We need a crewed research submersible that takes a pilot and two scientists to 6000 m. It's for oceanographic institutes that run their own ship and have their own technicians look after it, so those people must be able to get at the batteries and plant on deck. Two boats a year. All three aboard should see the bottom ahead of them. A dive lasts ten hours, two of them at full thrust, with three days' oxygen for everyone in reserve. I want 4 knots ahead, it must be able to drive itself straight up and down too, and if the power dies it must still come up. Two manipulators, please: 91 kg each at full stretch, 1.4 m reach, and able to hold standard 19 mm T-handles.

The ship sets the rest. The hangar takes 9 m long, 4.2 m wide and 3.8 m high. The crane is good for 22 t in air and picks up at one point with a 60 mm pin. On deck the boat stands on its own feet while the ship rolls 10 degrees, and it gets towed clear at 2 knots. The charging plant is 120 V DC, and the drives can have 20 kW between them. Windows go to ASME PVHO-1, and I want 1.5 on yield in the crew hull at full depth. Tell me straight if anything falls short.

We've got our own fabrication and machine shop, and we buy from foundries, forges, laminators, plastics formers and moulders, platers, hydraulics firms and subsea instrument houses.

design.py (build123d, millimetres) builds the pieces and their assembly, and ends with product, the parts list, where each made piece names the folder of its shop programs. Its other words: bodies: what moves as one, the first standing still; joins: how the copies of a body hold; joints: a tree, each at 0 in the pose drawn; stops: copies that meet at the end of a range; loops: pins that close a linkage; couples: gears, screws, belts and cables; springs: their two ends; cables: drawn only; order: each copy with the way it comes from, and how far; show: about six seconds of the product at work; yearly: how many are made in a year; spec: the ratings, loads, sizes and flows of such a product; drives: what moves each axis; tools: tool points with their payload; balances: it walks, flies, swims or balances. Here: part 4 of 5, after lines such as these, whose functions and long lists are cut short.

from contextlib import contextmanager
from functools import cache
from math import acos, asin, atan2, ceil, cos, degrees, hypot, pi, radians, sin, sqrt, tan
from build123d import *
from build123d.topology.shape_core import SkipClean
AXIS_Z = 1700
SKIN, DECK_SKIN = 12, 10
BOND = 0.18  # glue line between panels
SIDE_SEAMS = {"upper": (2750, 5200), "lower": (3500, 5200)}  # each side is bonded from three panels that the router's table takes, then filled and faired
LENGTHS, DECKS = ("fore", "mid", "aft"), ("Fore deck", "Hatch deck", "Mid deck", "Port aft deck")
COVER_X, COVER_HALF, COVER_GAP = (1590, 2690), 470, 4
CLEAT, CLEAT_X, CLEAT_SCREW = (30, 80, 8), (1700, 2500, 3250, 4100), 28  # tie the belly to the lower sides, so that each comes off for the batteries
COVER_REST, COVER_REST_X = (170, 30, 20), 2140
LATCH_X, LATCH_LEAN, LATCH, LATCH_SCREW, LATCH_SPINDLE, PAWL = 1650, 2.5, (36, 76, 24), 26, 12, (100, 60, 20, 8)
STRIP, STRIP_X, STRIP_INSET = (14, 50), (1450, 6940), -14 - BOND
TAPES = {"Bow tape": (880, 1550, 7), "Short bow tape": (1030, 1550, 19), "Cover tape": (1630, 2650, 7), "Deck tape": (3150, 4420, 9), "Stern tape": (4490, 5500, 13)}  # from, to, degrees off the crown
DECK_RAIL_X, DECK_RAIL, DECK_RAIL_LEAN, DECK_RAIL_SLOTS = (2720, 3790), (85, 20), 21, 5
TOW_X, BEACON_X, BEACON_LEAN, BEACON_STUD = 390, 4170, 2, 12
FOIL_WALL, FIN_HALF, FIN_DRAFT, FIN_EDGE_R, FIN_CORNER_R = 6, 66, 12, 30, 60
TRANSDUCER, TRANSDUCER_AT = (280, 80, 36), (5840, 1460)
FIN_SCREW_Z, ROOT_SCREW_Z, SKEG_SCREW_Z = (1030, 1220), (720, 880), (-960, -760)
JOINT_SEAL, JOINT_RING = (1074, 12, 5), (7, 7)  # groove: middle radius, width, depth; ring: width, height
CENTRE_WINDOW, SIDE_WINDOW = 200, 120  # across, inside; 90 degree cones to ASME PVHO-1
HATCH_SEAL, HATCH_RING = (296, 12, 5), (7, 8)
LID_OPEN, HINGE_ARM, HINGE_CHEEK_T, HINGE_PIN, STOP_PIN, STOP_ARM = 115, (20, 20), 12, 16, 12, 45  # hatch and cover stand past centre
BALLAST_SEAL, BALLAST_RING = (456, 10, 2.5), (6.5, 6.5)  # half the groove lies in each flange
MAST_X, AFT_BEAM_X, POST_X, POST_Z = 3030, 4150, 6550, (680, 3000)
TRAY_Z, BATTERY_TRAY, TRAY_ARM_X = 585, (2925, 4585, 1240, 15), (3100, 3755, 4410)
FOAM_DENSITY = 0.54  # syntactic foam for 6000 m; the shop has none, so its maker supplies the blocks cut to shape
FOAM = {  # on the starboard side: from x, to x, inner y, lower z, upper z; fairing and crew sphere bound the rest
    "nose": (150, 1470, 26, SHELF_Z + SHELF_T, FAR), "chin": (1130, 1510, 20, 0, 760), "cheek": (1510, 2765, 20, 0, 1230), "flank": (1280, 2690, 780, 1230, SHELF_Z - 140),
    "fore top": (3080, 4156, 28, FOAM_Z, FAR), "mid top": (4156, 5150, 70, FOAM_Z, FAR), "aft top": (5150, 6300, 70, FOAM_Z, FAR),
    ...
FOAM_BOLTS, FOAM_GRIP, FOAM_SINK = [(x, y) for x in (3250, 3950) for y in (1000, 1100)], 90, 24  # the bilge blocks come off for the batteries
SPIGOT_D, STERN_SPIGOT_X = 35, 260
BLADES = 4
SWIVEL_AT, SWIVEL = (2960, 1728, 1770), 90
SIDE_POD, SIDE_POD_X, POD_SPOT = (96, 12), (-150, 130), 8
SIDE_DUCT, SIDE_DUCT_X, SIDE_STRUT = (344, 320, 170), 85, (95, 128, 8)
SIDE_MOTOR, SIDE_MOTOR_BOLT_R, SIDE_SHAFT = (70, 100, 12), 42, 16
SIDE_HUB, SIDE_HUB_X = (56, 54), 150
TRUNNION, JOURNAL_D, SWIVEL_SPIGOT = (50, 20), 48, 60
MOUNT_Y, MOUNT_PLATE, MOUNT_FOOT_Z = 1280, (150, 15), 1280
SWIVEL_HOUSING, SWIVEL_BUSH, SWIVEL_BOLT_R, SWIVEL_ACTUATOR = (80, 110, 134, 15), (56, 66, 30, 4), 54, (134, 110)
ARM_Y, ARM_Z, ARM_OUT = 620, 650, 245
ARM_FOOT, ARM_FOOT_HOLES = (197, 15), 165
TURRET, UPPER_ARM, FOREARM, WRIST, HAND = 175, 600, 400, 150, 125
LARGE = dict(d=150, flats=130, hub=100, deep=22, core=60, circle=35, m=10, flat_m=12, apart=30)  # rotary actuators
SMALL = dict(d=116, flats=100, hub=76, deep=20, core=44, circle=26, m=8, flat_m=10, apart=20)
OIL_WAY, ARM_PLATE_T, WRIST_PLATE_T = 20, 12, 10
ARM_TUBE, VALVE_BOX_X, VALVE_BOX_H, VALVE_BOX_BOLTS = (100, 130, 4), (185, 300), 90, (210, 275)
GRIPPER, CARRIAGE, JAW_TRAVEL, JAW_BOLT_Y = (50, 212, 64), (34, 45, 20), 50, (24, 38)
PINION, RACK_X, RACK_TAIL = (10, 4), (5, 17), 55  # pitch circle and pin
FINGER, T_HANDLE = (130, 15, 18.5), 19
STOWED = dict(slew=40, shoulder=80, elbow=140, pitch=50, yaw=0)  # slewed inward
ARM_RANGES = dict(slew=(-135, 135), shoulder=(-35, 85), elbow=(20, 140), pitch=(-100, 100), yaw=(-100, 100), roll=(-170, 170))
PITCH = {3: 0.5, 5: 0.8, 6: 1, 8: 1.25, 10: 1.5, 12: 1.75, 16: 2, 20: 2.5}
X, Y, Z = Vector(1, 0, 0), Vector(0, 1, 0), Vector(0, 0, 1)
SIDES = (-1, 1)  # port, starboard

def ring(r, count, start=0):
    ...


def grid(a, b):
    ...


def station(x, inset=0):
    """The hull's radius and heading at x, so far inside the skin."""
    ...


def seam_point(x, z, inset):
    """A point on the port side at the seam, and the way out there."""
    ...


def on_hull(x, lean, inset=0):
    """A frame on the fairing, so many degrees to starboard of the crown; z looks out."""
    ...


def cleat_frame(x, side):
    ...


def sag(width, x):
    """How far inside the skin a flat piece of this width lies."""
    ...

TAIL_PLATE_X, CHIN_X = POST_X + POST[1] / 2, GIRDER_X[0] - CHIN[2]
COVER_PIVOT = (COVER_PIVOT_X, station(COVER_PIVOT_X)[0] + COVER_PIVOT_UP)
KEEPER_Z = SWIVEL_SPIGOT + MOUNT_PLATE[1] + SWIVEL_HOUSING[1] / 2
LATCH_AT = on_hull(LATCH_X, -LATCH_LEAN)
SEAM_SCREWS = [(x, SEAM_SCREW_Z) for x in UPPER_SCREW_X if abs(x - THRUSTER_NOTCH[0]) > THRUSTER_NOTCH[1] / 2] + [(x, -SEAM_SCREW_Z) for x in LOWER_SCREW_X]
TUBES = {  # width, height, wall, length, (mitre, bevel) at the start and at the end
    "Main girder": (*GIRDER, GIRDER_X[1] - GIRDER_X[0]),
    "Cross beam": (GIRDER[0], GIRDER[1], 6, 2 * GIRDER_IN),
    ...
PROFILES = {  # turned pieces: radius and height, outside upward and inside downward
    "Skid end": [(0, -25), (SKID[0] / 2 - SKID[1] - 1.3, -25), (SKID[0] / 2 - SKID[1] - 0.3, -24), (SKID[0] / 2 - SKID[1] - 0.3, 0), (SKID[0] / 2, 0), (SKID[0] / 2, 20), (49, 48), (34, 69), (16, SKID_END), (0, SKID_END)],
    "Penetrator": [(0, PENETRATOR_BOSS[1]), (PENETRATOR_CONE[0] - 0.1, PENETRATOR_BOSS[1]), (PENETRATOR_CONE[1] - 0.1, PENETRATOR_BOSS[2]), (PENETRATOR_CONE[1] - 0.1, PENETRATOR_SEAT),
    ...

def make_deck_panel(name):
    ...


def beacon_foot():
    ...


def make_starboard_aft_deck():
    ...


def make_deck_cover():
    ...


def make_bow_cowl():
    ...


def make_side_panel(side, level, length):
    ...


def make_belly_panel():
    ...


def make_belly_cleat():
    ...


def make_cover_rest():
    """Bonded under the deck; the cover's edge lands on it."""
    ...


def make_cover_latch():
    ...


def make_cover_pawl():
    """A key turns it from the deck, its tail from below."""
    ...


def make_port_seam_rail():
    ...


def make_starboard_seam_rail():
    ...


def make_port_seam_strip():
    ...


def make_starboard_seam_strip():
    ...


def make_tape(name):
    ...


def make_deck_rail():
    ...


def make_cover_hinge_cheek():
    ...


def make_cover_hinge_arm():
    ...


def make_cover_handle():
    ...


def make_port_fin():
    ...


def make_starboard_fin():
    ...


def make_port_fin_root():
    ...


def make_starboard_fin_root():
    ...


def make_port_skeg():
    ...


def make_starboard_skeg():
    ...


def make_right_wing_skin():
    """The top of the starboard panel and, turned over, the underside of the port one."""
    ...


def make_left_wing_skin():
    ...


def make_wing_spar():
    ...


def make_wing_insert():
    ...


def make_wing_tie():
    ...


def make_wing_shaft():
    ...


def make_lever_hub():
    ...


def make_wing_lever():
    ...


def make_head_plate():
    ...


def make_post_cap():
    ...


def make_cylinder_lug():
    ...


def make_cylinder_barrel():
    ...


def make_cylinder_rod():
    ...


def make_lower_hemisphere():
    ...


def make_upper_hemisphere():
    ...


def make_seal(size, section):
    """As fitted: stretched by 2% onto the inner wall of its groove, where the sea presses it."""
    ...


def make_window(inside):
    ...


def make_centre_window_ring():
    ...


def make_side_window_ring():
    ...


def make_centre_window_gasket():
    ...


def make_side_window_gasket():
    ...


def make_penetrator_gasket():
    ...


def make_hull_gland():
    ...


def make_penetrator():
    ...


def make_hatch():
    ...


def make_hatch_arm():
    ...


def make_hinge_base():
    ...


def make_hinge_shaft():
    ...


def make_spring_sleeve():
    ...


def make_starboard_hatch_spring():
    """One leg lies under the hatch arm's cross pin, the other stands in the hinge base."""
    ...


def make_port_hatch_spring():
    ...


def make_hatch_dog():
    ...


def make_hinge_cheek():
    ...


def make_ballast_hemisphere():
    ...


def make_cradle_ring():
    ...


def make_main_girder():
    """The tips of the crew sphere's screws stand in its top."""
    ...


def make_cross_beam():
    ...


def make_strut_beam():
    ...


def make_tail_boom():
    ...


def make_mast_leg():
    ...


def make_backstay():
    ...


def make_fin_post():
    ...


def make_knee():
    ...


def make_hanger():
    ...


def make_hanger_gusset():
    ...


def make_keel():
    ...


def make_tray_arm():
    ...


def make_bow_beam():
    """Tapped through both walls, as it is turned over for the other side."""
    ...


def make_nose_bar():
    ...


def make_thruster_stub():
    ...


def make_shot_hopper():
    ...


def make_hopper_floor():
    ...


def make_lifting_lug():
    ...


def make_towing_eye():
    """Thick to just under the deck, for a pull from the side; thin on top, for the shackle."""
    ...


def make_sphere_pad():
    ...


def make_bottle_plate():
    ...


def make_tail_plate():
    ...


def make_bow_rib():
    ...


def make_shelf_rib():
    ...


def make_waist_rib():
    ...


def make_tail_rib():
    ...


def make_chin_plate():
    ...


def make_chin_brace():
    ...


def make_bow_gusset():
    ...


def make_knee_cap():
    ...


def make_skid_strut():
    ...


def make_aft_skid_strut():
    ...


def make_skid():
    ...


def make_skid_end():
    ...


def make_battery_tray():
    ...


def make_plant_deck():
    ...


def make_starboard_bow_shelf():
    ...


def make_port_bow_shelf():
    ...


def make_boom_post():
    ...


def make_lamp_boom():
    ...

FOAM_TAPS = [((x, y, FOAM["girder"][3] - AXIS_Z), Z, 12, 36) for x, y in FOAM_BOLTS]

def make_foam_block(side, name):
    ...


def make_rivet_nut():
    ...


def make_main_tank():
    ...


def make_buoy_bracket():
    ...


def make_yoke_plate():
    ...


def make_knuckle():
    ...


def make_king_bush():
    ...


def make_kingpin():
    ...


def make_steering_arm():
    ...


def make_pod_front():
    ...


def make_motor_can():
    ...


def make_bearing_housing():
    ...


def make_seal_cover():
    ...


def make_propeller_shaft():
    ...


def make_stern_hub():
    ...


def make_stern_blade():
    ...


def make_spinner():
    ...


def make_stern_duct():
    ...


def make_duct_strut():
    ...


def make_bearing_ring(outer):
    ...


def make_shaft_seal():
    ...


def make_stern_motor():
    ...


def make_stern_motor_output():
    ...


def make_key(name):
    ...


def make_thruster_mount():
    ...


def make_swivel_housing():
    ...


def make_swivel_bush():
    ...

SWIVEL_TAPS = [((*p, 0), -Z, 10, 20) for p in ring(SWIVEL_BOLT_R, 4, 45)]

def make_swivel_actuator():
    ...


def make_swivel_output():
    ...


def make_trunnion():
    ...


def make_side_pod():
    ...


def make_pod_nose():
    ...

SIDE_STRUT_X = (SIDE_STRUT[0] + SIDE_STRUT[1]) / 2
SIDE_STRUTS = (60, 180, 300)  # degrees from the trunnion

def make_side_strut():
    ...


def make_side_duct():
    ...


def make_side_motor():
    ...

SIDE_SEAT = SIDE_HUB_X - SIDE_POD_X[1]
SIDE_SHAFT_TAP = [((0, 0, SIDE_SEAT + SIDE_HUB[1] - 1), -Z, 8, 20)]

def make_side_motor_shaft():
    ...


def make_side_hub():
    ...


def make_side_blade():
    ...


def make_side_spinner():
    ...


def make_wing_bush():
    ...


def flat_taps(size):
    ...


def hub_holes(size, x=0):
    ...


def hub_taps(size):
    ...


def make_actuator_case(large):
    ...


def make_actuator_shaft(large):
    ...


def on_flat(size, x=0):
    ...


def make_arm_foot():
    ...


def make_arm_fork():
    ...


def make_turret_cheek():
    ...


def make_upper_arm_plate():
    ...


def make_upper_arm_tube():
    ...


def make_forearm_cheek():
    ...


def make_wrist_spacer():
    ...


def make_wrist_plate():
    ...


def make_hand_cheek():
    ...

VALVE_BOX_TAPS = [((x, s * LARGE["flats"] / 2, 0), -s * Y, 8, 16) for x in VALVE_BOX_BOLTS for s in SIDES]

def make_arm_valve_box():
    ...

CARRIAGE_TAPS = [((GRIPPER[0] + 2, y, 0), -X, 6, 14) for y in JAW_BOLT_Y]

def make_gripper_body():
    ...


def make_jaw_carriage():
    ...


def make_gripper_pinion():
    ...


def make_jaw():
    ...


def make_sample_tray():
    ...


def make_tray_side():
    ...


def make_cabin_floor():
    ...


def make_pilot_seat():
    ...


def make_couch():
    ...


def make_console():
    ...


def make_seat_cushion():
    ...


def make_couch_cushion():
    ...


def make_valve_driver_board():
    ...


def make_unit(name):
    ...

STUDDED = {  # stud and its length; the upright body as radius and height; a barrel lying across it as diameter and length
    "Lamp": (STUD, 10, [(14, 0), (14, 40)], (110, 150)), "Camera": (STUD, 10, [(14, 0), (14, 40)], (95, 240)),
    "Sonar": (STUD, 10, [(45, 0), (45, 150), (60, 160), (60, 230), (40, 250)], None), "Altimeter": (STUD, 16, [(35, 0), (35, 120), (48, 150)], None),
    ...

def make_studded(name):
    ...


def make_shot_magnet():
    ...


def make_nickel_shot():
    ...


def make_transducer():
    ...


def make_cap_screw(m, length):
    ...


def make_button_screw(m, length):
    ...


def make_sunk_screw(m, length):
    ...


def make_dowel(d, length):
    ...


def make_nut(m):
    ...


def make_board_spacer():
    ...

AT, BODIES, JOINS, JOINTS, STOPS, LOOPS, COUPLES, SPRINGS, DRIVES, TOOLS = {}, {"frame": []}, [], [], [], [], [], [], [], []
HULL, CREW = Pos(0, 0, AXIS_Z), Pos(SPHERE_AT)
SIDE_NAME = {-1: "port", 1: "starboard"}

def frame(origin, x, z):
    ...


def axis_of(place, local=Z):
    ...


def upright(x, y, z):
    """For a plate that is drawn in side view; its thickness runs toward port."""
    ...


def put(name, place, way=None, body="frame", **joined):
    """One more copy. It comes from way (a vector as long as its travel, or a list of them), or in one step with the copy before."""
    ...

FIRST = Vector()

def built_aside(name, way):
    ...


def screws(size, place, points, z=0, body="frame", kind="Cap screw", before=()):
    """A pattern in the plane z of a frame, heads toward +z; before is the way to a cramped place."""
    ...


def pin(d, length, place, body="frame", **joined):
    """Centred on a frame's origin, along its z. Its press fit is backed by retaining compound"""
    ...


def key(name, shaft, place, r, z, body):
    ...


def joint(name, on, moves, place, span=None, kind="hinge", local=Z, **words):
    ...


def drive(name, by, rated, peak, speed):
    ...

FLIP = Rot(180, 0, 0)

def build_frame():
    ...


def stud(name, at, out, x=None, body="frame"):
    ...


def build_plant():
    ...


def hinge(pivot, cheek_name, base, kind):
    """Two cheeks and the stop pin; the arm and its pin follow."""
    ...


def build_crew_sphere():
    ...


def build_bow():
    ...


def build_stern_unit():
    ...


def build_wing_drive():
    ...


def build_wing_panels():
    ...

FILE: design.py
def build_swivel(s):
    pod, out, mount = f"{SIDE_NAME[s]} swivel", s * Y, AT["Thruster mount"][SIDES.index(s)]
    swivel = put("Swivel actuator", mount, Z * 150), put("Swivel output", mount, None, pod)
    with built_aside(f"{SIDE_NAME[s]} swivel housing", [out * 8, Z * 600]):
        housing = put("Swivel housing", frame((mount * Pos(0, 0, MOUNT_PLATE[1])).position, X.cross(out), out), FIRST)
        put("Swivel bush", mount * Pos(0, 0, MOUNT_PLATE[1] - SWIVEL_BUSH[3]), out * -60, press=housing)
        put("Swivel bush", mount * Pos(0, 0, MOUNT_PLATE[1] + SWIVEL_HOUSING[1] + SWIVEL_BUSH[3]) * FLIP, out * 60, press=housing)
    for u in SIDES:
        screws((10, 45), mount, [p for p in ring(SWIVEL_BOLT_R, 4, 45) if p[0] * u > 0], MOUNT_PLATE[1] + SWIVEL_HOUSING[3], before=[axis_of(mount, X) * u * 100, Z * 600])
    joint(pod, "frame", pod, mount, (-SWIVEL, SWIVEL), local=s * Z)
    drive(pod, swivel, 250, 400, 20)


def build_side_thruster(s):
    pod, spin, out, k = f"{SIDE_NAME[s]} swivel", f"{SIDE_NAME[s]} propeller", s * Y, SIDES.index(s)
    mount, aft = AT["Thruster mount"][k], frame((SWIVEL_AT[0], s * SWIVEL_AT[1], SWIVEL_AT[2]), -out, X)
    with built_aside(f"{SIDE_NAME[s]} thruster", out * 400):
        tube = put("Side pod", frame(aft.position, X, -out), FIRST, pod)
        spigot = mount * Pos(0, 0, -SWIVEL_SPIGOT)
        trunnion = put("Trunnion", spigot, out * -60, pod, weld=tube)
        key("Spigot key", trunnion, spigot, SPIGOT_D / 2, SWIVEL_SPIGOT / 2, pod)
        put("Pod nose", aft * Pos(0, 0, SIDE_POD_X[0]) * FLIP, X * -60, pod, weld=tube)
        for a in SIDE_STRUTS:
            put("Side strut", aft * Rot(0, 0, a) * upright(0, SIDE_STRUT[2] / 2, 0), X * 100, pod, weld=tube)
        face = aft * Pos(0, 0, SIDE_POD_X[1])
        motor = put("Side motor", face, X * 200, pod), put("Side motor shaft", face, None, spin)
        screws((6, 25), face, ring(SIDE_MOTOR_BOLT_R, 4, 45), SIDE_MOTOR[2], pod)
        key("Side key", motor[1], face, SIDE_SHAFT / 2, SIDE_SEAT + SIDE_HUB[1] / 2, spin)
        with built_aside(spin, X * 150):
            hub = put("Side hub", aft * Pos(0, 0, SIDE_HUB_X), FIRST, spin)
            for a in range(45, 360, 360 // BLADES):
                root = aft * Pos(0, 0, SIDE_HUB_X + SIDE_HUB[1] / 2) * Rot(0, 0, a)
                put("Side blade", root, axis_of(root, X) * 60, spin, weld=hub)
        put("Side spinner", aft * Pos(0, 0, SIDE_HUB_X + SIDE_HUB[1]), X * 80, spin)
        screws((8, 45), aft, [(0, 0)], SIDE_HUB_X + SIDE_HUB[1] + PROFILES["Side spinner"][-1][1], spin)
        put("Side duct", aft * Pos(0, 0, SIDE_DUCT_X), X * 250, pod)
        for a in SIDE_STRUTS:
            screws((5, 20), aft * Rot(0, 0, a) * frame((SIDE_DUCT[0] / 2, 0, SIDE_STRUT_X), Z, X), [(0, 0)], 0, pod, "Button screw")
    screws((8, 20), frame((SWIVEL_AT[0], s * (MOUNT_Y - SWIVEL_SPIGOT + KEEPER_Z), SWIVEL_AT[2]), Z, X), [(0, 0)], SWIVEL_HOUSING[0] / 2, before=[out * 160, Z * 500])
    joint(spin, pod, spin, aft)
    drive(spin, motor, 20, 22, 7200)


# ---------------------------------------------------------------- arms
def arm_links(s):
    """Each link's body, and its frame as the arm is stowed: x runs along the link."""
    base = Pos(CHIN_X - ARM_FOOT[1] - ARM_OUT, s * ARM_Y, ARM_Z) * Rot(0, 0, 180)
    slew = base * Rot(0, 0, s * STOWED["slew"])
    shoulder = slew * Pos(TURRET, 0, 0) * Rot(0, -STOWED["shoulder"], 0)
    elbow = shoulder * Pos(UPPER_ARM, 0, 0) * Rot(0, STOWED["elbow"], 0)
    pitch = elbow * Pos(FOREARM, 0, 0) * Rot(0, STOWED["pitch"], 0)
    yaw = pitch * Pos(WRIST, 0, 0) * Rot(0, 0, s * STOWED["yaw"])
    roll = yaw * Pos(HAND + SMALL["flats"] / 2, 0, 0)
    return ["frame", *(f"{SIDE_NAME[s]} {link}" for link in ("turret", "upper arm", "forearm", "wrist", "hand", "gripper"))], [base, slew, shoulder, elbow, pitch, yaw, roll]


def build_arm(s):
    side = SIDE_NAME[s]
    (_, turret, upper, fore, wrist, hand, grip), (base, slew, shoulder, elbow, pitch, yaw, roll) = arm_links(s)
    pitching, swinging = frame((0, 0, 0), Z, Y), Rot(0, 0, 90)
    big, small = LARGE["flats"] / 2, SMALL["flats"] / 2

    def actuator(axis, size, place, way, on, moves, case_on, rated, speed, sense=Z, drawn=0):
        which = "Large" if size is LARGE else "Small"
        case = put(f"{which} actuator", place, way, case_on)
        turn = drawn * sense.Z * (-1 if case_on == moves else 1)
        shaft = put(f"{which} actuator shaft", place * Rot(0, 0, turn), None, on if case_on == moves else moves)
        joint(f"{side} {axis}", on, moves, place, [a - drawn for a in ARM_RANGES[axis]], local=sense)
        drive(f"{side} {axis}", (case, shaft), rated, round(1.25 * rated), speed)

    def pair(name, place, out, offset, t, body, **joined):
        """Two plates, one on each side, whose faces look along out; gives the frames of their outer faces."""
        faces = [place * frame(out * u * (offset + t), X, out * u) for u in SIDES]
        return faces, [put(name, face * Pos(0, 0, -t), axis_of(face) * 100, body, **joined) for face in faces]

    def bolt(faces, m, length, points, body):
        for face in faces:
            screws((m, length), face, points, 0, body)

    foot = frame((CHIN_X, s * ARM_Y, ARM_Z), Y, -X)
    with built_aside(f"{side} arm foot", X * -1200):
        forks, _ = pair("Arm fork", base, Z, big, ARM_FOOT[1], "frame", weld=put("Arm foot", foot, FIRST))
    screws((12, 30), foot, grid(ARM_FOOT_HOLES, ARM_FOOT_HOLES), ARM_FOOT[1])
    with built_aside(f"{side} arm", X * -1200):
        tube = put("Upper arm tube", shoulder * Pos((UPPER_ARM - TUBES["Upper arm tube"][3]) / 2, 0, 0), FIRST, upper)
        plates, _ = pair("Upper arm plate", shoulder, Z, big, ARM_PLATE_T, upper, weld=tube)
        ahead = axis_of(shoulder, X)
        actuator("shoulder", LARGE, shoulder * pitching, ahead * -200, turret, upper, upper, 2200, 30, -Z, STOWED["shoulder"])
        actuator("elbow", LARGE, shoulder * Pos(UPPER_ARM, 0, 0) * pitching, ahead * 200, upper, fore, upper, 2200, 30, Z, STOWED["elbow"])
        bolt(plates, 12, 30, on_flat(LARGE)[1] + on_flat(LARGE, UPPER_ARM)[1], upper)
        cheeks, _ = pair("Turret cheek", slew, Y, big, ARM_PLATE_T, turret)
        bolt(cheeks, 10, 30, hub_holes(LARGE, TURRET), turret)
        actuator("slew", LARGE, slew * swinging, axis_of(slew, X) * -200, "frame", turret, turret, 900, 30, Z, s * STOWED["slew"])
        bolt(cheeks, 12, 30, on_flat(LARGE)[1], turret)
        cheeks, _ = pair("Forearm cheek", elbow, Y, big, ARM_PLATE_T, fore)
        bolt(cheeks, 10, 30, hub_holes(LARGE), fore)
        put("Arm valve box", elbow, axis_of(elbow) * 200, fore)
        bolt(cheeks, 8, 25, [(x, 0) for x in VALVE_BOX_BOLTS], fore)
        with built_aside(f"{side} hand", axis_of(elbow, X) * 200):
            actuator("yaw", SMALL, yaw * swinging, FIRST, wrist, hand, hand, 900, 45, Z, s * STOWED["yaw"])
            hand_cheeks, _ = pair("Hand cheek", yaw, Y, small, WRIST_PLATE_T, hand)
            actuator("roll", SMALL, yaw * frame((HAND, 0, 0), Y, X), axis_of(yaw, X) * 150, hand, grip, hand, 135, 240)
            bolt(hand_cheeks, 10, 25, on_flat(SMALL)[1] + [(HAND + u * SMALL["apart"], 0) for u in SIDES], hand)
            plates, _ = pair("Wrist plate", pitch, Z, small, WRIST_PLATE_T, wrist)
            bolt(plates, 8, 25, hub_holes(SMALL, WRIST), wrist)
            actuator("pitch", SMALL, pitch * pitching, axis_of(pitch, X) * -150, fore, wrist, wrist, 900, 45, Z, STOWED["pitch"])
            bolt(plates, 10, 25, on_flat(SMALL)[1], wrist)
            pair("Wrist spacer", elbow * Pos(FOREARM, 0, 0), Y, small, big - small, fore)
        bolt(cheeks, 8, 40, hub_holes(SMALL, FOREARM), fore)
        ahead, jaws = axis_of(roll, X), [(f"{side} {which} jaw", place) for which, place in (("left", roll), ("right", roll * FLIP))]
        body = put("Gripper", roll, ahead * 100, grip)
        carriages = [put("Jaw carriage", place, None, jaw) for jaw, place in jaws]
        pinion = put("Gripper pinion", roll, None, f"{side} pinion")
        screws((8, 25), roll * frame((WRIST_PLATE_T, 0, 0), Y, X), hub_holes(SMALL), 0, grip)
        for jaw, place in jaws:
            put("Jaw", place * Pos(GRIPPER[0] + 2, 0, -CARRIAGE[2] / 2), ahead * 60, jaw)
            screws((6, 25), place * frame((GRIPPER[0] + 2 + FINGER[1], 0, 0), Y, X), [(y, 0) for y in JAW_BOLT_Y], 0, jaw)
            joint(jaw, grip, jaw, place, (0, JAW_TRAVEL), "slide", Y)
    bolt(forks, 10, 30, hub_holes(LARGE), "frame")
    joint(f"{side} pinion", grip, f"{side} pinion", roll, local=-X)
    COUPLES.extend([{"follows": f"{side} pinion", "drive": jaws[0][0], "ratio": 360 / pi / PINION[0], "between": [pinion, carriages[0]], "unit": True},
                    {"follows": jaws[1][0], "drive": f"{side} pinion", "ratio": pi * PINION[0] / 360, "between": [carriages[1], pinion], "unit": True}])
    drive(jaws[0][0], (body, carriages[0]), 2700, 3000, 25)  # 1334 N on each jaw; the full payload hangs in their T-handle seats
    TOOLS.append({"on": body, "at": list((roll * Pos(GRIPPER[0] + FINGER[0] - 45, 0, 0)).position), "payload_kg": 91})


# ---------------------------------------------------------------- foam and fairing
def foam_name(s, name):
    return f"{SIDE_NAME[s].title()} {name} foam"


def build_foam(s):
    k, out = SIDES.index(s) + 1, Y * s * 1500

    def block(name, way, *on):
        return put(foam_name(s, name), HULL, way, glue=on)

    top = block("fore top", Z * 1400, f"Mast leg-{k}", f"Waist rib-{k}")
    with built_aside(f"{SIDE_NAME[s]} foam", Z * 1600):
        mid = block("mid top", FIRST, top)
        aft = block("aft top", X * 300, mid, f"Tail rib-{k}")
        block("waist", Z * -300, mid, aft, f"Tail boom-{k}")
        block("tail", Z * -300, aft)
    block("girder", out, f"Main girder-{k}", "Cross beam-1", "Cross beam-2")
    block("bilge", out)
    screws((12, 120), Pos(0, 0, FOAM["bilge"][4]) * FLIP, [(x, -s * y) for x, y in FOAM_BOLTS], FOAM_GRIP, before=[Z * -200, out])
    block("keel", out, block("quarter", out, "Strut beam-1", f"Tail boom-{k}"))
    block("belly", Z * -600, *(f"Tray arm-{len(TRAY_ARM_X) * k - n}" for n in range(len(TRAY_ARM_X))))
    block("chin", Z * -800, block("cheek", out, f"Main girder-{k}"))
    block("nose", Z * 1200, f"{SIDE_NAME[s].title()} bow shelf-1")


def build_fins():
    for name, heights in (("skeg", SKEG_SCREW_Z), ("fin root", ROOT_SCREW_Z), ("fin", FIN_SCREW_Z)):
        halves = []
        for s in SIDES:
            halves.append(put(f"{SIDE_NAME[s].title()} {name}", HULL * upright(0, 0, 0), Y * s * (120 if name == "skeg" else 400), glue=halves[:]))
            screws((8, 16), HULL * frame((POST_X, s * FIN_HALF, 0), Z, s * Y), [(z, 0) for z in heights], kind="Button screw")


def side_panel(s, level, length):
    return f"{SIDE_NAME[s].title()} {length} {level} panel"


def cleat_screw(x, s, way):
    screws((8, 20), HULL * cleat_frame(x, s), [(0, s * way * CLEAT_SCREW)], -0.15, kind="Button screw")


def build_fairing():
    """Sides, cowl and deck above the seam are one shell, which lifts off once the wing panels and seam screws are out."""
    sides = {"lower": [], "upper": []}
    for s in SIDES:
        for level, way in (("lower", Y * s * 1600), ("upper", Vector(0, s * 600, 2000))):
            with built_aside(f"{SIDE_NAME[s]} {level} side", way):
                for k, length in enumerate(LENGTHS):
                    sides[level].append(put(side_panel(s, level, length), HULL, X * 100 * k, glue=sides[level][-1:] if k else []))
                for x in CLEAT_X if level == "lower" else ():
                    place = HULL * cleat_frame(x, s) * Pos(0, 0, -SKIN - sag(CLEAT[1], x) - CLEAT[2])
                    put("Belly cleat", place, axis_of(place) * -50)
                    cleat_screw(x, s, -1)
        put(f"{SIDE_NAME[s].title()} seam strip", HULL, Vector(0, s * 100, -300))
        for x, z in SEAM_SCREWS:
            at, out = seam_point(x, z, STRIP_INSET)
            screws((8, 40), HULL * frame((at.X, -s * at.Y, at.Z), Z, (out.X, -s * out.Y, 0)), [(0, 0)], kind="Button screw")
    put("Belly panel", HULL, Z * -600)
    for s in SIDES:
        for x in CLEAT_X:
            cleat_screw(x, s, 1)
    fore, mid, aft = (sides["upper"][k::3] for k in range(3))
    cowl = put("Bow cowl", HULL, X * -600, glue=fore)
    pivot = HULL * upright(COVER_PIVOT[0], 0, COVER_PIVOT[1])
    with built_aside("deck", Z * 900):
        fore_deck = put("Fore deck", HULL, FIRST, glue=[cowl, *fore])
        deck = put("Hatch deck", HULL, X * 100, glue=[fore_deck, *fore])
        mid_deck = put("Mid deck", HULL, X * 100, glue=[deck, *mid])
        aft_decks = []
        for k, s in enumerate(SIDES):
            aft_decks.append(put(f"{SIDE_NAME[s].title()} aft deck", HULL, X * 100, glue=[mid_deck, mid[k], aft[k], *aft_decks]))
        cheeks, stop = hinge(pivot, "Cover hinge cheek", [deck, mid_deck], "glue")
        with built_aside("deck cover", Z * 200):
            cover = put("Deck cover", HULL, FIRST, "deck cover")
            arm, handle = (put(name, pivot * Pos(0, 0, -HINGE_ARM[1] / 2), Z * 100, "deck cover", glue=cover) for name in ("Cover hinge arm", "Cover handle"))
        pin(HINGE_PIN, 45, pivot, press=cheeks)
        latch = put("Cover latch", HULL * LATCH_AT, Z * -100, "deck cover"), put("Cover pawl", HULL * LATCH_AT, None, "cover pawl")
        screws((8, 20), HULL * LATCH_AT, [(0, s * LATCH_SCREW) for s in SIDES], -0.1, "deck cover", "Button screw")
        for s, aft_deck in zip(SIDES, aft_decks):
            under = on_hull(COVER_REST_X, s * degrees(asin((COVER_HALF + COVER_REST[0] / 5) / station(COVER_REST_X)[0])), DECK_SKIN + BOND)
            put("Cover rest", HULL * under * frame((-COVER_REST[2] / 2, 0, 0), Y, X), Z * -100, glue=deck)
            put("Deck rail", HULL * Rot(90 - s * DECK_RAIL_LEAN, 0, 0) * Pos(0, 0, -DECK_RAIL[1] / 2), Z * 200, glue=mid_deck)
            for (name, (_, _, angle)), under in zip(TAPES.items(), (fore_deck, fore_deck, cover, [mid_deck, aft_deck], aft_deck)):
                put(name, HULL * Rot(-s * angle, 0, 0), Z * 100, "deck cover" if under == cover else "frame", glue=under)
        at, out = beacon_foot()
        stud("Beacon", at + Z * AXIS_Z, out)
        put(f"Nut M{BEACON_STUD}", HULL * on_hull(BEACON_X, BEACON_LEAN, DECK_SKIN + BOND / 2) * FLIP, out * -30)
    for s in SIDES:
        put("Transducer", HULL * frame((TRANSDUCER_AT[0], s * FIN_HALF, TRANSDUCER_AT[1]), X, s * Y), Y * s * 100, glue=f"{SIDE_NAME[s].title()} fin-1")
    joint("deck cover", "frame", "deck cover", pivot, (0, LID_OPEN), local=-Z, after={"cover latch": 90}, holds_by="hand")
    joint("cover latch", "deck cover", "cover pawl", HULL * LATCH_AT, holds_by=list(latch))
    STOPS.extend([{"joint": "deck cover", "at": 0, "between": [handle, deck]}, {"joint": "deck cover", "at": LID_OPEN, "between": [arm, stop]}])


build_frame()
build_plant()
for side in SIDES:
    build_swivel(side)
build_crew_sphere()
build_bow()
build_stern_unit()
build_wing_drive()
build_fins()
for side in SIDES:
    build_arm(side)
    build_foam(side)
build_fairing()
for side in SIDES:
    build_side_thruster(side)
build_wing_panels()

if __name__ == "__main__":
    assembly = Compound(children=[
        *[at * make_main_girder() for at in AT["Main girder"]],  # Main girder
        *[at * make_cross_beam() for at in AT["Cross beam"]],  # Cross beam
        *[at * make_tail_boom() for at in AT["Tail boom"]],  # Tail boom
        *[at * make_strut_beam() for at in AT["Strut beam"]],  # Strut beam
        *[at * make_tail_plate() for at in AT["Tail plate"]],  # Tail plate
        *[at * make_fin_post() for at in AT["Fin post"]],  # Fin post
        *[at * make_cradle_ring() for at in AT["Cradle ring"]],  # Cradle ring
        *[at * make_mast_leg() for at in AT["Mast leg"]],  # Mast leg
        *[at * make_lifting_lug() for at in AT["Lifting lug"]],  # Lifting lug
        *[at * make_backstay() for at in AT["Backstay"]],  # Backstay
        *[at * make_post_cap() for at in AT["Post cap"]],  # Post cap
        *[at * make_head_plate() for at in AT["Head plate"]],  # Head plate
        *[at * make_cylinder_lug() for at in AT["Cylinder lug"]],  # Cylinder lug
        *[at * make_yoke_plate() for at in AT["Yoke plate"]],  # Yoke plate
        *[at * make_hanger() for at in AT["Hanger"]],  # Hanger
        *[at * make_hanger_gusset() for at in AT["Hanger gusset"]],  # Hanger gusset
        *[at * make_battery_tray() for at in AT["Battery tray"]],  # Battery tray
        *[at * make_keel() for at in AT["Keel"]],  # Keel
        *[at * make_plant_deck() for at in AT["Plant deck"]],  # Plant deck
        *[at * make_chin_plate() for at in AT["Chin plate"]],  # Chin plate
        *[at * make_tray_arm() for at in AT["Tray arm"]],  # Tray arm
        *[at * make_aft_skid_strut() for at in AT["Aft skid strut"]],  # Aft skid strut
        *[at * make_knee() for at in AT["Knee"]],  # Knee
        *[at * make_knee_cap() for at in AT["Knee cap"]],  # Knee cap
        *[at * make_skid_strut() for at in AT["Skid strut"]],  # Skid strut
        *[at * make_chin_brace() for at in AT["Chin brace"]],  # Chin brace
        *[at * make_skid() for at in AT["Skid"]],  # Skid
        *[at * make_skid_end() for at in AT["Skid end"]],  # Skid end
        *[at * make_shot_hopper() for at in AT["Shot hopper"]],  # Shot hopper
        *[at * make_hopper_floor() for at in AT["Hopper floor"]],  # Hopper floor
        *[at * make_sphere_pad() for at in AT["Sphere pad"]],  # Sphere pad
        *[at * make_bottle_plate() for at in AT["Bottle plate"]],  # Bottle plate
        *[at * make_bow_rib() for at in AT["Bow rib"]],  # Bow rib
        *[at * make_shelf_rib() for at in AT["Shelf rib"]],  # Shelf rib
        *[at * make_waist_rib() for at in AT["Waist rib"]],  # Waist rib
        *[at * make_tail_rib() for at in AT["Tail rib"]],  # Tail rib
        *[at * make_bow_gusset() for at in AT["Bow gusset"]],  # Bow gusset
        *[at * make_thruster_stub() for at in AT["Thruster stub"]],  # Thruster stub
        *[at * make_thruster_mount() for at in AT["Thruster mount"]],  # Thruster mount
        *[at * make_port_seam_rail() for at in AT["Port seam rail"]],  # Port seam rail
        *[at * make_bow_beam() for at in AT["Bow beam"]],  # Bow beam
        *[at * make_boom_post() for at in AT["Boom post"]],  # Boom post
        *[at * make_lamp_boom() for at in AT["Lamp boom"]],  # Lamp boom
        *[at * make_starboard_seam_rail() for at in AT["Starboard seam rail"]],  # Starboard seam rail
        *[at * make_nose_bar() for at in AT["Nose bar"]],  # Nose bar
        *[at * make_towing_eye() for at in AT["Towing eye"]],  # Towing eye
        *[at * make_unit("Main battery") for at in AT["Main battery"]],  # Main battery
        *[at * make_shot_magnet() for at in AT["Shot magnet"]],  # Shot magnet
        *[at * make_nickel_shot() for at in AT["Nickel shot"]],  # Nickel shot
        *[at * make_studded("Anode") for at in AT["Anode"]],  # Anode
        *[at * make_studded("Altimeter") for at in AT["Altimeter"]],  # Altimeter
        *[at * make_unit("Instrument battery") for at in AT["Instrument battery"]],  # Instrument battery
        *[at * make_unit("Power unit") for at in AT["Power unit"]],  # Power unit
        *[at * make_unit("Valve box") for at in AT["Valve box"]],  # Valve box
        *[at * make_unit("Seawater pump") for at in AT["Seawater pump"]],  # Seawater pump
        *[at * make_unit("Contactor box") for at in AT["Contactor box"]],  # Contactor box
        *[at * make_ballast_hemisphere() for at in AT["Ballast hemisphere"]],  # Ballast hemisphere
        *[at * make_studded("Ballast plug") for at in AT["Ballast plug"]],  # Ballast plug
        *[at * make_seal(BALLAST_SEAL, BALLAST_RING) for at in AT["Ballast seal"]],  # Ballast seal
        *[at * make_studded("Ballast union") for at in AT["Ballast union"]],  # Ballast union
        *[at * make_unit("Air bottle") for at in AT["Air bottle"]],  # Air bottle
        *[at * make_swivel_actuator() for at in AT["Swivel actuator"]],  # Swivel actuator
        *[at * make_swivel_output() for at in AT["Swivel output"]],  # Swivel output
        *[at * make_swivel_housing() for at in AT["Swivel housing"]],  # Swivel housing
        *[at * make_swivel_bush() for at in AT["Swivel bush"]],  # Swivel bush
        *[at * make_lower_hemisphere() for at in AT["Lower hemisphere"]],  # Lower hemisphere
        *[at * make_window(CENTRE_WINDOW) for at in AT["Centre window"]],  # Centre window
        *[at * make_centre_window_gasket() for at in AT["Centre window gasket"]],  # Centre window gasket
        *[at * make_centre_window_ring() for at in AT["Centre window ring"]],  # Centre window ring
        *[at * make_window(SIDE_WINDOW) for at in AT["Side window"]],  # Side window
        *[at * make_side_window_gasket() for at in AT["Side window gasket"]],  # Side window gasket
        *[at * make_side_window_ring() for at in AT["Side window ring"]],  # Side window ring
        *[at * make_cabin_floor() for at in AT["Cabin floor"]],  # Cabin floor
        *[at * make_unit("Oxygen bottle") for at in AT["Oxygen bottle"]],  # Oxygen bottle
        *[at * make_unit("Scrubber") for at in AT["Scrubber"]],  # Scrubber
        *[at * make_unit("Emergency battery") for at in AT["Emergency battery"]],  # Emergency battery
        *[at * make_board_spacer() for at in AT["Board spacer"]],  # Board spacer
        *[at * make_valve_driver_board() for at in AT["Valve driver board"]],  # Valve driver board
        *[at * make_pilot_seat() for at in AT["Pilot seat"]],  # Pilot seat
        *[at * make_seat_cushion() for at in AT["Seat cushion"]],  # Seat cushion
        *[at * make_couch() for at in AT["Couch"]],  # Couch
        *[at * make_couch_cushion() for at in AT["Couch cushion"]],  # Couch cushion
        *[at * make_console() for at in AT["Console"]],  # Console
        *[at * make_studded("Stop button") for at in AT["Stop button"]],  # Stop button
        *[at * make_studded("Joystick") for at in AT["Joystick"]],  # Joystick
        *[at * make_studded("Master arm") for at in AT["Master arm"]],  # Master arm
        *[at * make_seal(JOINT_SEAL, JOINT_RING) for at in AT["Equator seal"]],  # Equator seal
        *[at * make_upper_hemisphere() for at in AT["Upper hemisphere"]],  # Upper hemisphere
        *[at * make_penetrator_gasket() for at in AT["Penetrator gasket"]],  # Penetrator gasket
        *[at * make_penetrator() for at in AT["Penetrator"]],  # Penetrator
        *[at * make_hull_gland() for at in AT["Hull gland"]],  # Hull gland
        *[at * make_seal(HATCH_SEAL, HATCH_RING) for at in AT["Hatch seal"]],  # Hatch seal
        *[at * make_hinge_base() for at in AT["Hinge base"]],  # Hinge base
        *[at * make_hinge_cheek() for at in AT["Hinge cheek"]],  # Hinge cheek
        *[at * make_hatch() for at in AT["Hatch"]],  # Hatch
        *[at * make_port_hatch_spring() for at in AT["Port hatch spring"]],  # Port hatch spring
        *[at * make_spring_sleeve() for at in AT["Spring sleeve"]],  # Spring sleeve
        *[at * make_starboard_hatch_spring() for at in AT["Starboard hatch spring"]],  # Starboard hatch spring
        *[at * make_hatch_arm() for at in AT["Hatch arm"]],  # Hatch arm
        *[at * make_hinge_shaft() for at in AT["Hinge shaft"]],  # Hinge shaft
        *[at * make_hatch_dog() for at in AT["Hatch dog"]],  # Hatch dog
        *[at * make_studded("Lamp") for at in AT["Lamp"]],  # Lamp
        *[at * make_studded("Camera") for at in AT["Camera"]],  # Camera
        *[at * make_studded("Sonar") for at in AT["Sonar"]],  # Sonar
        *[at * make_foam_block(-1, "flank") for at in AT["Port flank foam"]],  # Port flank foam
        *[at * make_port_bow_shelf() for at in AT["Port bow shelf"]],  # Port bow shelf
        *[at * make_foam_block(-1, "crown") for at in AT["Port crown foam"]],  # Port crown foam
        *[at * make_main_tank() for at in AT["Main tank"]],  # Main tank
        *[at * make_rivet_nut() for at in AT["Rivet nut"]],  # Rivet nut
        *[at * make_studded("Vent valve") for at in AT["Vent valve"]],  # Vent valve
        *[at * make_foam_block(1, "flank") for at in AT["Starboard flank foam"]],  # Starboard flank foam
        *[at * make_starboard_bow_shelf() for at in AT["Starboard bow shelf"]],  # Starboard bow shelf
        *[at * make_foam_block(1, "crown") for at in AT["Starboard crown foam"]],  # Starboard crown foam
        *[at * make_buoy_bracket() for at in AT["Buoy bracket"]],  # Buoy bracket
        *[at * make_studded("Rescue buoy") for at in AT["Rescue buoy"]],  # Rescue buoy
        *[at * make_sample_tray() for at in AT["Sample tray"]],  # Sample tray
        *[at * make_tray_side() for at in AT["Tray side"]],  # Tray side
        *[at * make_cylinder_barrel() for at in AT["Cylinder barrel"]],  # Cylinder barrel
        *[at * make_cylinder_rod() for at in AT["Cylinder rod"]],  # Cylinder rod
        *[at * make_knuckle() for at in AT["Knuckle"]],  # Knuckle
        *[at * make_steering_arm() for at in AT["Steering arm"]],  # Steering arm
        *[at * make_pod_front() for at in AT["Pod front"]],  # Pod front
        *[at * make_king_bush() for at in AT["King bush"]],  # King bush
        *[at * make_bearing_housing() for at in AT["Bearing housing"]],  # Bearing housing
        *[at * make_duct_strut() for at in AT["Duct strut"]],  # Duct strut
        *[at * make_stern_duct() for at in AT["Stern duct"]],  # Stern duct
        *[at * make_propeller_shaft() for at in AT["Propeller shaft"]],  # Propeller shaft
        *[at * make_bearing_ring(False) for at in AT["Bearing cone"]],  # Bearing cone
        *[at * make_bearing_ring(True) for at in AT["Bearing cup"]],  # Bearing cup
        *[at * make_key("Spigot key") for at in AT["Spigot key"]],  # Spigot key
        *[at * make_seal_cover() for at in AT["Seal cover"]],  # Seal cover
        *[at * make_shaft_seal() for at in AT["Shaft seal"]],  # Shaft seal
        *[at * make_stern_motor() for at in AT["Stern motor"]],  # Stern motor
        *[at * make_stern_motor_output() for at in AT["Stern motor output"]],  # Stern motor output
        *[at * make_motor_can() for at in AT["Motor can"]],  # Motor can
        *[at * make_key("Propeller key") for at in AT["Propeller key"]],  # Propeller key
        *[at * make_stern_hub() for at in AT["Stern hub"]],  # Stern hub
        *[at * make_stern_blade() for at in AT["Stern blade"]],  # Stern blade
        *[at * make_spinner() for at in AT["Spinner"]],  # Spinner
        *[at * make_kingpin() for at in AT["Kingpin"]],  # Kingpin
        *[at * make_wing_bush() for at in AT["Wing bush"]],  # Wing bush
        *[at * make_lever_hub() for at in AT["Lever hub"]],  # Lever hub
        *[at * make_wing_lever() for at in AT["Wing lever"]],  # Wing lever
        *[at * make_wing_shaft() for at in AT["Wing shaft"]],  # Wing shaft
        *[at * make_port_skeg() for at in AT["Port skeg"]],  # Port skeg
        *[at * make_starboard_skeg() for at in AT["Starboard skeg"]],  # Starboard skeg
        *[at * make_port_fin_root() for at in AT["Port fin root"]],  # Port fin root
        *[at * make_starboard_fin_root() for at in AT["Starboard fin root"]],  # Starboard fin root
        *[at * make_port_fin() for at in AT["Port fin"]],  # Port fin
        *[at * make_starboard_fin() for at in AT["Starboard fin"]],  # Starboard fin
        *[at * make_arm_foot() for at in AT["Arm foot"]],  # Arm foot
        *[at * make_arm_fork() for at in AT["Arm fork"]],  # Arm fork
        *[at * make_upper_arm_tube() for at in AT["Upper arm tube"]],  # Upper arm tube
        *[at * make_upper_arm_plate() for at in AT["Upper arm plate"]],  # Upper arm plate
        *[at * make_actuator_case(True) for at in AT["Large actuator"]],  # Large actuator
        *[at * make_actuator_shaft(True) for at in AT["Large actuator shaft"]],  # Large actuator shaft
        *[at * make_turret_cheek() for at in AT["Turret cheek"]],  # Turret cheek
        *[at * make_forearm_cheek() for at in AT["Forearm cheek"]],  # Forearm cheek
        *[at * make_arm_valve_box() for at in AT["Arm valve box"]],  # Arm valve box
        *[at * make_actuator_case(False) for at in AT["Small actuator"]],  # Small actuator
        *[at * make_actuator_shaft(False) for at in AT["Small actuator shaft"]],  # Small actuator shaft
        *[at * make_hand_cheek() for at in AT["Hand cheek"]],  # Hand cheek
        *[at * make_wrist_plate() for at in AT["Wrist plate"]],  # Wrist plate
        *[at * make_wrist_spacer() for at in AT["Wrist spacer"]],  # Wrist spacer
        *[at * make_gripper_body() for at in AT["Gripper"]],  # Gripper
        *[at * make_jaw_carriage() for at in AT["Jaw carriage"]],  # Jaw carriage
        *[at * make_gripper_pinion() for at in AT["Gripper pinion"]],  # Gripper pinion
        *[at * make_jaw() for at in AT["Jaw"]],  # Jaw
        *[at * make_foam_block(-1, "fore top") for at in AT["Port fore top foam"]],  # Port fore top foam
        *[at * make_foam_block(-1, "mid top") for at in AT["Port mid top foam"]],  # Port mid top foam
        *[at * make_foam_block(-1, "aft top") for at in AT["Port aft top foam"]],  # Port aft top foam
        *[at * make_foam_block(-1, "waist") for at in AT["Port waist foam"]],  # Port waist foam
        *[at * make_foam_block(-1, "tail") for at in AT["Port tail foam"]],  # Port tail foam
        *[at * make_foam_block(-1, "girder") for at in AT["Port girder foam"]],  # Port girder foam
        *[at * make_foam_block(-1, "bilge") for at in AT["Port bilge foam"]],  # Port bilge foam
        *[at * make_foam_block(-1, "quarter") for at in AT["Port quarter foam"]],  # Port quarter foam
        *[at * make_foam_block(-1, "keel") for at in AT["Port keel foam"]],  # Port keel foam
        *[at * make_foam_block(-1, "belly") for at in AT["Port belly foam"]],  # Port belly foam
        *[at * make_foam_block(-1, "cheek") for at in AT["Port cheek foam"]],  # Port cheek foam
        *[at * make_foam_block(-1, "chin") for at in AT["Port chin foam"]],  # Port chin foam
        *[at * make_foam_block(-1, "nose") for at in AT["Port nose foam"]],  # Port nose foam
        *[at * make_foam_block(1, "fore top") for at in AT["Starboard fore top foam"]],  # Starboard fore top foam
        *[at * make_foam_block(1, "mid top") for at in AT["Starboard mid top foam"]],  # Starboard mid top foam
        *[at * make_foam_block(1, "aft top") for at in AT["Starboard aft top foam"]],  # Starboard aft top foam
        *[at * make_foam_block(1, "waist") for at in AT["Starboard waist foam"]],  # Starboard waist foam
        *[at * make_foam_block(1, "tail") for at in AT["Starboard tail foam"]],  # Starboard tail foam
        *[at * make_foam_block(1, "girder") for at in AT["Starboard girder foam"]],  # Starboard girder foam
        *[at * make_foam_block(1, "bilge") for at in AT["Starboard bilge foam"]],  # Starboard bilge foam

        *[at * make_foam_block(1, "quarter") for at in AT["Starboard quarter foam"]],  # Starboard quarter foam
        *[at * make_foam_block(1, "keel") for at in AT["Starboard keel foam"]],  # Starboard keel foam
        *[at * make_foam_block(1, "belly") for at in AT["Starboard belly foam"]],  # Starboard belly foam
        *[at * make_foam_block(1, "cheek") for at in AT["Starboard cheek foam"]],  # Starboard cheek foam
        *[at * make_foam_block(1, "chin") for at in AT["Starboard chin foam"]],  # Starboard chin foam
        *[at * make_foam_block(1, "nose") for at in AT["Starboard nose foam"]],  # Starboard nose foam
        *[at * make_side_panel(-1, "lower", "fore") for at in AT["Port fore lower panel"]],  # Port fore lower panel
        *[at * make_side_panel(-1, "lower", "mid") for at in AT["Port mid lower panel"]],  # Port mid lower panel
        *[at * make_side_panel(-1, "lower", "aft") for at in AT["Port aft lower panel"]],  # Port aft lower panel
        *[at * make_belly_cleat() for at in AT["Belly cleat"]],  # Belly cleat
        *[at * make_side_panel(-1, "upper", "fore") for at in AT["Port fore upper panel"]],  # Port fore upper panel
        *[at * make_side_panel(-1, "upper", "mid") for at in AT["Port mid upper panel"]],  # Port mid upper panel
        *[at * make_side_panel(-1, "upper", "aft") for at in AT["Port aft upper panel"]],  # Port aft upper panel
        *[at * make_port_seam_strip() for at in AT["Port seam strip"]],  # Port seam strip
        *[at * make_side_panel(1, "lower", "fore") for at in AT["Starboard fore lower panel"]],  # Starboard fore lower panel
        *[at * make_side_panel(1, "lower", "mid") for at in AT["Starboard mid lower panel"]],  # Starboard mid lower panel
        *[at * make_side_panel(1, "lower", "aft") for at in AT["Starboard aft lower panel"]],  # Starboard aft lower panel
        *[at * make_side_panel(1, "upper", "fore") for at in AT["Starboard fore upper panel"]],  # Starboard fore upper panel
        *[at * make_side_panel(1, "upper", "mid") for at in AT["Starboard mid upper panel"]],  # Starboard mid upper panel
        *[at * make_side_panel(1, "upper", "aft") for at in AT["Starboard aft upper panel"]],  # Starboard aft upper panel
        *[at * make_starboard_seam_strip() for at in AT["Starboard seam strip"]],  # Starboard seam strip
        *[at * make_belly_panel() for at in AT["Belly panel"]],  # Belly panel
        *[at * make_bow_cowl() for at in AT["Bow cowl"]],  # Bow cowl
        *[at * make_deck_panel("Fore deck") for at in AT["Fore deck"]],  # Fore deck
        *[at * make_deck_panel("Hatch deck") for at in AT["Hatch deck"]],  # Hatch deck
        *[at * make_deck_panel("Mid deck") for at in AT["Mid deck"]],  # Mid deck
        *[at * make_deck_panel("Port aft deck") for at in AT["Port aft deck"]],  # Port aft deck
        *[at * make_starboard_aft_deck() for at in AT["Starboard aft deck"]],  # Starboard aft deck
        *[at * make_cover_hinge_cheek() for at in AT["Cover hinge cheek"]],  # Cover hinge cheek
        *[at * make_deck_cover() for at in AT["Deck cover"]],  # Deck cover
        *[at * make_cover_hinge_arm() for at in AT["Cover hinge arm"]],  # Cover hinge arm
        *[at * make_cover_handle() for at in AT["Cover handle"]],  # Cover handle
        *[at * make_cover_latch() for at in AT["Cover latch"]],  # Cover latch
        *[at * make_cover_pawl() for at in AT["Cover pawl"]],  # Cover pawl
        *[at * make_cover_rest() for at in AT["Cover rest"]],  # Cover rest
        *[at * make_deck_rail() for at in AT["Deck rail"]],  # Deck rail
        *[at * make_tape("Bow tape") for at in AT["Bow tape"]],  # Bow tape
        *[at * make_tape("Short bow tape") for at in AT["Short bow tape"]],  # Short bow tape
        *[at * make_tape("Cover tape") for at in AT["Cover tape"]],  # Cover tape
        *[at * make_tape("Deck tape") for at in AT["Deck tape"]],  # Deck tape
        *[at * make_tape("Stern tape") for at in AT["Stern tape"]],  # Stern tape
        *[at * make_studded("Beacon") for at in AT["Beacon"]],  # Beacon
        *[at * make_transducer() for at in AT["Transducer"]],  # Transducer
        *[at * make_side_pod() for at in AT["Side pod"]],  # Side pod
        *[at * make_trunnion() for at in AT["Trunnion"]],  # Trunnion
        *[at * make_pod_nose() for at in AT["Pod nose"]],  # Pod nose
        *[at * make_side_strut() for at in AT["Side strut"]],  # Side strut
        *[at * make_side_motor() for at in AT["Side motor"]],  # Side motor
        *[at * make_side_motor_shaft() for at in AT["Side motor shaft"]],  # Side motor shaft
        *[at * make_key("Side key") for at in AT["Side key"]],  # Side key
        *[at * make_side_hub() for at in AT["Side hub"]],  # Side hub
        *[at * make_side_blade() for at in AT["Side blade"]],  # Side blade
        *[at * make_side_spinner() for at in AT["Side spinner"]],  # Side spinner
        *[at * make_side_duct() for at in AT["Side duct"]],  # Side duct
        *[at * make_left_wing_skin() for at in AT["Left wing skin"]],  # Left wing skin
        *[at * make_wing_spar() for at in AT["Wing spar"]],  # Wing spar
        *[at * make_wing_insert() for at in AT["Wing insert"]],  # Wing insert
        *[at * make_right_wing_skin() for at in AT["Right wing skin"]],  # Right wing skin
        *[at * make_wing_tie() for at in AT["Wing tie"]],  # Wing tie
        *[at * make_button_screw(5, 20) for at in AT["Button screw M5x20"]],  # Button screw M5x20
        *[at * make_button_screw(8, 16) for at in AT["Button screw M8x16"]],  # Button screw M8x16
        *[at * make_button_screw(8, 20) for at in AT["Button screw M8x20"]],  # Button screw M8x20
        *[at * make_button_screw(8, 40) for at in AT["Button screw M8x40"]],  # Button screw M8x40
        *[at * make_cap_screw(3, 16) for at in AT["Cap screw M3x16"]],  # Cap screw M3x16
        *[at * make_cap_screw(6, 10) for at in AT["Cap screw M6x10"]],  # Cap screw M6x10
        *[at * make_cap_screw(6, 16) for at in AT["Cap screw M6x16"]],  # Cap screw M6x16
        *[at * make_cap_screw(6, 20) for at in AT["Cap screw M6x20"]],  # Cap screw M6x20
        *[at * make_cap_screw(6, 25) for at in AT["Cap screw M6x25"]],  # Cap screw M6x25
        *[at * make_cap_screw(8, 20) for at in AT["Cap screw M8x20"]],  # Cap screw M8x20
        *[at * make_cap_screw(8, 25) for at in AT["Cap screw M8x25"]],  # Cap screw M8x25
        *[at * make_cap_screw(8, 30) for at in AT["Cap screw M8x30"]],  # Cap screw M8x30
        *[at * make_cap_screw(8, 40) for at in AT["Cap screw M8x40"]],  # Cap screw M8x40
        *[at * make_cap_screw(8, 45) for at in AT["Cap screw M8x45"]],  # Cap screw M8x45
        *[at * make_cap_screw(10, 20) for at in AT["Cap screw M10x20"]],  # Cap screw M10x20
        *[at * make_cap_screw(10, 25) for at in AT["Cap screw M10x25"]],  # Cap screw M10x25
        *[at * make_cap_screw(10, 30) for at in AT["Cap screw M10x30"]],  # Cap screw M10x30
        *[at * make_cap_screw(10, 40) for at in AT["Cap screw M10x40"]],  # Cap screw M10x40
        *[at * make_cap_screw(10, 45) for at in AT["Cap screw M10x45"]],  # Cap screw M10x45
        *[at * make_cap_screw(12, 25) for at in AT["Cap screw M12x25"]],  # Cap screw M12x25
        *[at * make_cap_screw(12, 30) for at in AT["Cap screw M12x30"]],  # Cap screw M12x30
        *[at * make_cap_screw(12, 60) for at in AT["Cap screw M12x60"]],  # Cap screw M12x60
        *[at * make_cap_screw(12, 65) for at in AT["Cap screw M12x65"]],  # Cap screw M12x65
        *[at * make_cap_screw(12, 120) for at in AT["Cap screw M12x120"]],  # Cap screw M12x120
        *[at * make_cap_screw(16, 90) for at in AT["Cap screw M16x90"]],  # Cap screw M16x90
        *[at * make_cap_screw(16, 130) for at in AT["Cap screw M16x130"]],  # Cap screw M16x130
        *[at * make_cap_screw(20, 90) for at in AT["Cap screw M20x90"]],  # Cap screw M20x90
        *[at * make_cap_screw(20, 120) for at in AT["Cap screw M20x120"]],  # Cap screw M20x120
        *[at * make_nut(6) for at in AT["Nut M6"]],  # Nut M6
        *[at * make_nut(10) for at in AT["Nut M10"]],  # Nut M10
        *[at * make_nut(12) for at in AT["Nut M12"]],  # Nut M12
        *[at * make_dowel(12, 45) for at in AT["Pin 12x45"]],  # Pin 12x45
        *[at * make_dowel(16, 45) for at in AT["Pin 16x45"]],  # Pin 16x45
        *[at * make_dowel(16, 70) for at in AT["Pin 16x70"]],  # Pin 16x70
        *[at * make_dowel(16, 80) for at in AT["Pin 16x80"]],  # Pin 16x80
        *[at * make_dowel(20, 45) for at in AT["Pin 20x45"]],  # Pin 20x45
        *[at * make_dowel(20, 60) for at in AT["Pin 20x60"]],  # Pin 20x60
        *[at * make_sunk_screw(6, 25) for at in AT["Sunk screw M6x25"]],  # Sunk screw M6x25
    ])


# ================================================================ the product
def threads(holes, male=False):
    return [{"male": male, "d": m, "pitch": PITCH[m], "from": list(at), "to": list(Vector(at) + along * depth)} for at, along, m, depth in holes]


def bought(name, kg, finish="black paint", material="stainless steel 316", **words):
    return {"bought": name, "grams": round(kg * 1000), "finish": finish, "material": material, **words}


def studded(piece, name, kg, finish="black paint", **words):
    m, length = STUDDED[piece][:2]
    return {piece: bought(name, kg, finish, threads=threads([((0, 0, 0), -Z, m, length)], True), **words)}


ORANGE, WHITE, CREAM, BLACK = "#e8481c paint", "white paint", "#e6d5bd paint", "black paint"
STAINLESS, DUPLEX, ALUMINIUM = "stainless steel 316", "stainless steel 2205", "aluminium 6061-T6"
MADE = {  # material and finish
    ("ASA", ORANGE): [*DECKS, "Starboard aft deck", "Deck cover", "Port fin", "Starboard fin", "Right wing skin", "Left wing skin"],
    ("ASA", WHITE): ["Bow cowl", "Belly panel", "Port fin root", "Starboard fin root", "Port skeg", "Starboard skeg", *(side_panel(s, level, length) for s in SIDES for level in SIDE_SEAMS for length in LENGTHS)],
    ("ABS", WHITE): ["Deck rail"],
    ("ABS", ORANGE): ["Cover hinge cheek", "Cover handle", "Cover rest"],
    (ALUMINIUM, ORANGE): ["Cover hinge arm"],
    ("rubber", "black rubber"): ["Centre window gasket", "Side window gasket", "Penetrator gasket"],
    ("alloy steel 42CrMo4", "nickel"): ["Wing shaft"],
    ("HDPE", "white plastic"): ["Main tank"],
    ("foam", "#30343a plastic"): ["Seat cushion", "Couch cushion"],
    ("maraging steel", "#26282c paint"): ["Lower hemisphere", "Upper hemisphere", "Hatch"],
    ("alloy steel 42CrMo4", "#26282c paint"): ["Ballast hemisphere"],
    ("acrylic", "clear"): ["Centre window", "Side window"],
    (DUPLEX, WHITE): ["Main girder", "Cross beam", "Strut beam", "Tail boom", "Knee", "Skid strut", "Aft skid strut"],
    (STAINLESS, WHITE): [
        "Tail plate", "Fin post", "Mast leg", "Lifting lug", "Backstay", "Post cap", "Head plate", "Cylinder lug", "Yoke plate",
        "Hanger", "Hanger gusset", "Battery tray", "Keel", "Tray arm", "Plant deck", "Cradle ring", "Knee cap", "Skid", "Skid end", "Shot hopper", "Hopper floor",
        "Sphere pad", "Bottle plate", "Shelf rib", "Waist rib", "Tail rib", "Port seam rail", "Starboard seam rail", "Boom post", "Lamp boom", "Towing eye"],
    (STAINLESS, BLACK): ["Chin plate", "Chin brace", "Bow rib", "Bow gusset", "Bow beam", "Nose bar", "Thruster stub", "Thruster mount", "Knuckle", "Steering arm", "Pod front", "Swivel housing", "Side pod", "Trunnion", "Pod nose", "Side strut"],
    (STAINLESS, "stainless steel"): [
        "Centre window ring", "Side window ring", "Penetrator", "Hinge base", "Hinge cheek", "Hinge shaft", "Hatch arm", "Hatch dog", "Buoy bracket", "Kingpin", "Propeller shaft", "Belly cleat", "Lever hub", "Wing lever", "Jaw"],
    (STAINLESS, CREAM): ["Stern hub", "Stern blade", "Side hub", "Side blade"],
    (STAINLESS, ORANGE): ["Wing tie"],
    (ALUMINIUM, WHITE): ["Port seam strip", "Starboard seam strip"],
    (ALUMINIUM, CREAM): ["Side duct", "Spinner", "Side spinner"],
    (ALUMINIUM, BLACK): [
        "Port bow shelf", "Starboard bow shelf", "Motor can", "Bearing housing", "Seal cover", "Duct strut",
        "Arm foot", "Arm fork", "Turret cheek", "Upper arm tube", "Upper arm plate", "Forearm cheek", "Wrist spacer", "Wrist plate", "Hand cheek"],
    ("aluminium A356", BLACK): ["Stern duct"],
    (ALUMINIUM, "anodised aluminium"): ["Wing spar", "Wing insert", "Cabin floor"],
    ("aluminium 5052-H32", "anodised aluminium"): ["Pilot seat", "Couch", "Console"],
    ("aluminium 5052-H32", BLACK): ["Sample tray", "Tray side"],
    ("phosphor bronze", "bronze"): ["King bush", "Swivel bush"],
    ("acetal (POM)", "white plastic"): ["Wing bush", "Spring sleeve"],
    ("stainless spring steel 301", "stainless steel"): ["Port hatch spring", "Starboard hatch spring"],
    ("FR4", "green"): ["Valve driver board"]}
PIECES = {name: {"folder": name.lower().replace(" ", "_"), "material": material, "finish": finish} for (material, finish), names in MADE.items() for name in names}
for name in FOAM:
    litres = make_foam_block(1, name).volume / 1e6
    for side in SIDES:
        inserts = {"threads": threads([((x, side * y, z), *rest) for (x, y, z), *rest in FOAM_TAPS])} if name == "girder" else {}
        PIECES[foam_name(side, name)] = bought(f"syntactic buoyancy block for 6000 m, {litres:.0f} L, {SIDE_NAME[side]}", litres * FOAM_DENSITY, "#e8c43c plastic", "glass microspheres in epoxy", **inserts)
for name in AT:
    kind, _, size = name.rpartition(" ")
    if standard := {"Cap screw": "ISO4762", "Button screw": "ISO7380", "Sunk screw": "ISO10642", "Pin": "ISO2338", "Nut": "ISO4032"}.get(kind):
        PIECES[name] = {"bought": f"{standard} {size}", "material": STAINLESS}

CYLINDER = "hydraulic cylinder, bore 40, rod 22, stroke 236, 200 bar, with lock and relief valves and potentiometer"
LATCH_UNIT = "quarter-turn latch with detents, inside handle and 24 V release"
STERN_DRIVE = "hydraulic orbital motor 160 cm3, 200 bar, 9 kW at 200 rpm, with speed encoder"
SIDE_DRIVE = "hydraulic piston motor 7 cm3, 200 bar, 2.5 kW at 1200 rpm, with shaft seal and speed encoder"
SWIVEL_DRIVE = "hydraulic vane actuator 400 N m, 200 bar, hollow shaft, with end stops 190 degrees apart, lock valves and potentiometer"
LARGE_DRIVE = "hydraulic vane actuator 2750 N m, 200 bar, hollow shaft on taper rollers, with lock valves and potentiometer"
SMALL_DRIVE = "hydraulic helical actuator 1125 N m, 360 degrees, 200 bar, hollow shaft on taper rollers, with lock valves and absolute encoder"
GRIPPER_DRIVE = "parallel gripper actuator: hydraulic cylinder, bore 16, 200 bar, with rack and pinion, stroke 100, and linear encoder"
PIECES |= {
    "Cylinder barrel": bought(CYLINDER, 4.2), "Cylinder rod": bought(CYLINDER, 1.4, "chrome"),
    "Stern motor": bought(STERN_DRIVE, 11), "Stern motor output": bought(STERN_DRIVE, 2.5, "steel"),
    "Side motor": bought(SIDE_DRIVE, 2.6), "Side motor shaft": bought(SIDE_DRIVE, 0.8, "steel", threads=threads(SIDE_SHAFT_TAP)),
    "Swivel actuator": bought(SWIVEL_DRIVE, 7, threads=threads(SWIVEL_TAPS)), "Swivel output": bought(SWIVEL_DRIVE, 2.6, "steel"),
    "Large actuator": bought(LARGE_DRIVE, 5.5, material=ALUMINIUM, threads=threads(flat_taps(LARGE))), "Large actuator shaft": bought(LARGE_DRIVE, 4, "steel", threads=threads(hub_taps(LARGE))),
    "Small actuator": bought(SMALL_DRIVE, 2.6, material=ALUMINIUM, threads=threads(flat_taps(SMALL))), "Small actuator shaft": bought(SMALL_DRIVE, 1.8, "steel", threads=threads(hub_taps(SMALL))),
    "Gripper": bought(GRIPPER_DRIVE, 1.8, material=ALUMINIUM), "Jaw carriage": bought(GRIPPER_DRIVE, 0.24, "steel", threads=threads(CARRIAGE_TAPS)),
    "Gripper pinion": bought(GRIPPER_DRIVE, 0.006, "steel"),
    "Arm valve box": bought("oil-filled manifold of 7 proportional valves with RS-485 amplifiers, 24 V 30 W", 4, material=ALUMINIUM, threads=threads(VALVE_BOX_TAPS)),
    "Bearing cone": bought("taper roller bearing 32009", 0.2, "steel", "bearing steel 100Cr6"), "Bearing cup": bought("taper roller bearing 32009", 0.14, "steel", "bearing steel 100Cr6"),
    "Shaft seal": bought("radial shaft seal 45 x 62 x 8 FKM", 0.02, "black rubber", "rubber FKM"),
    "Equator seal": bought("square-section seal ring NBR 2090 x 7 x 7", 0.4, "black rubber", "rubber NBR"),
    "Hatch seal": bought("hollow-section seal ring NBR 568 x 7 x 8", 0.07, "black rubber", "rubber NBR"),
    "Ballast seal": bought("square-section seal ring NBR 884 x 6.5 x 6.5", 0.15, "black rubber", "rubber NBR"),
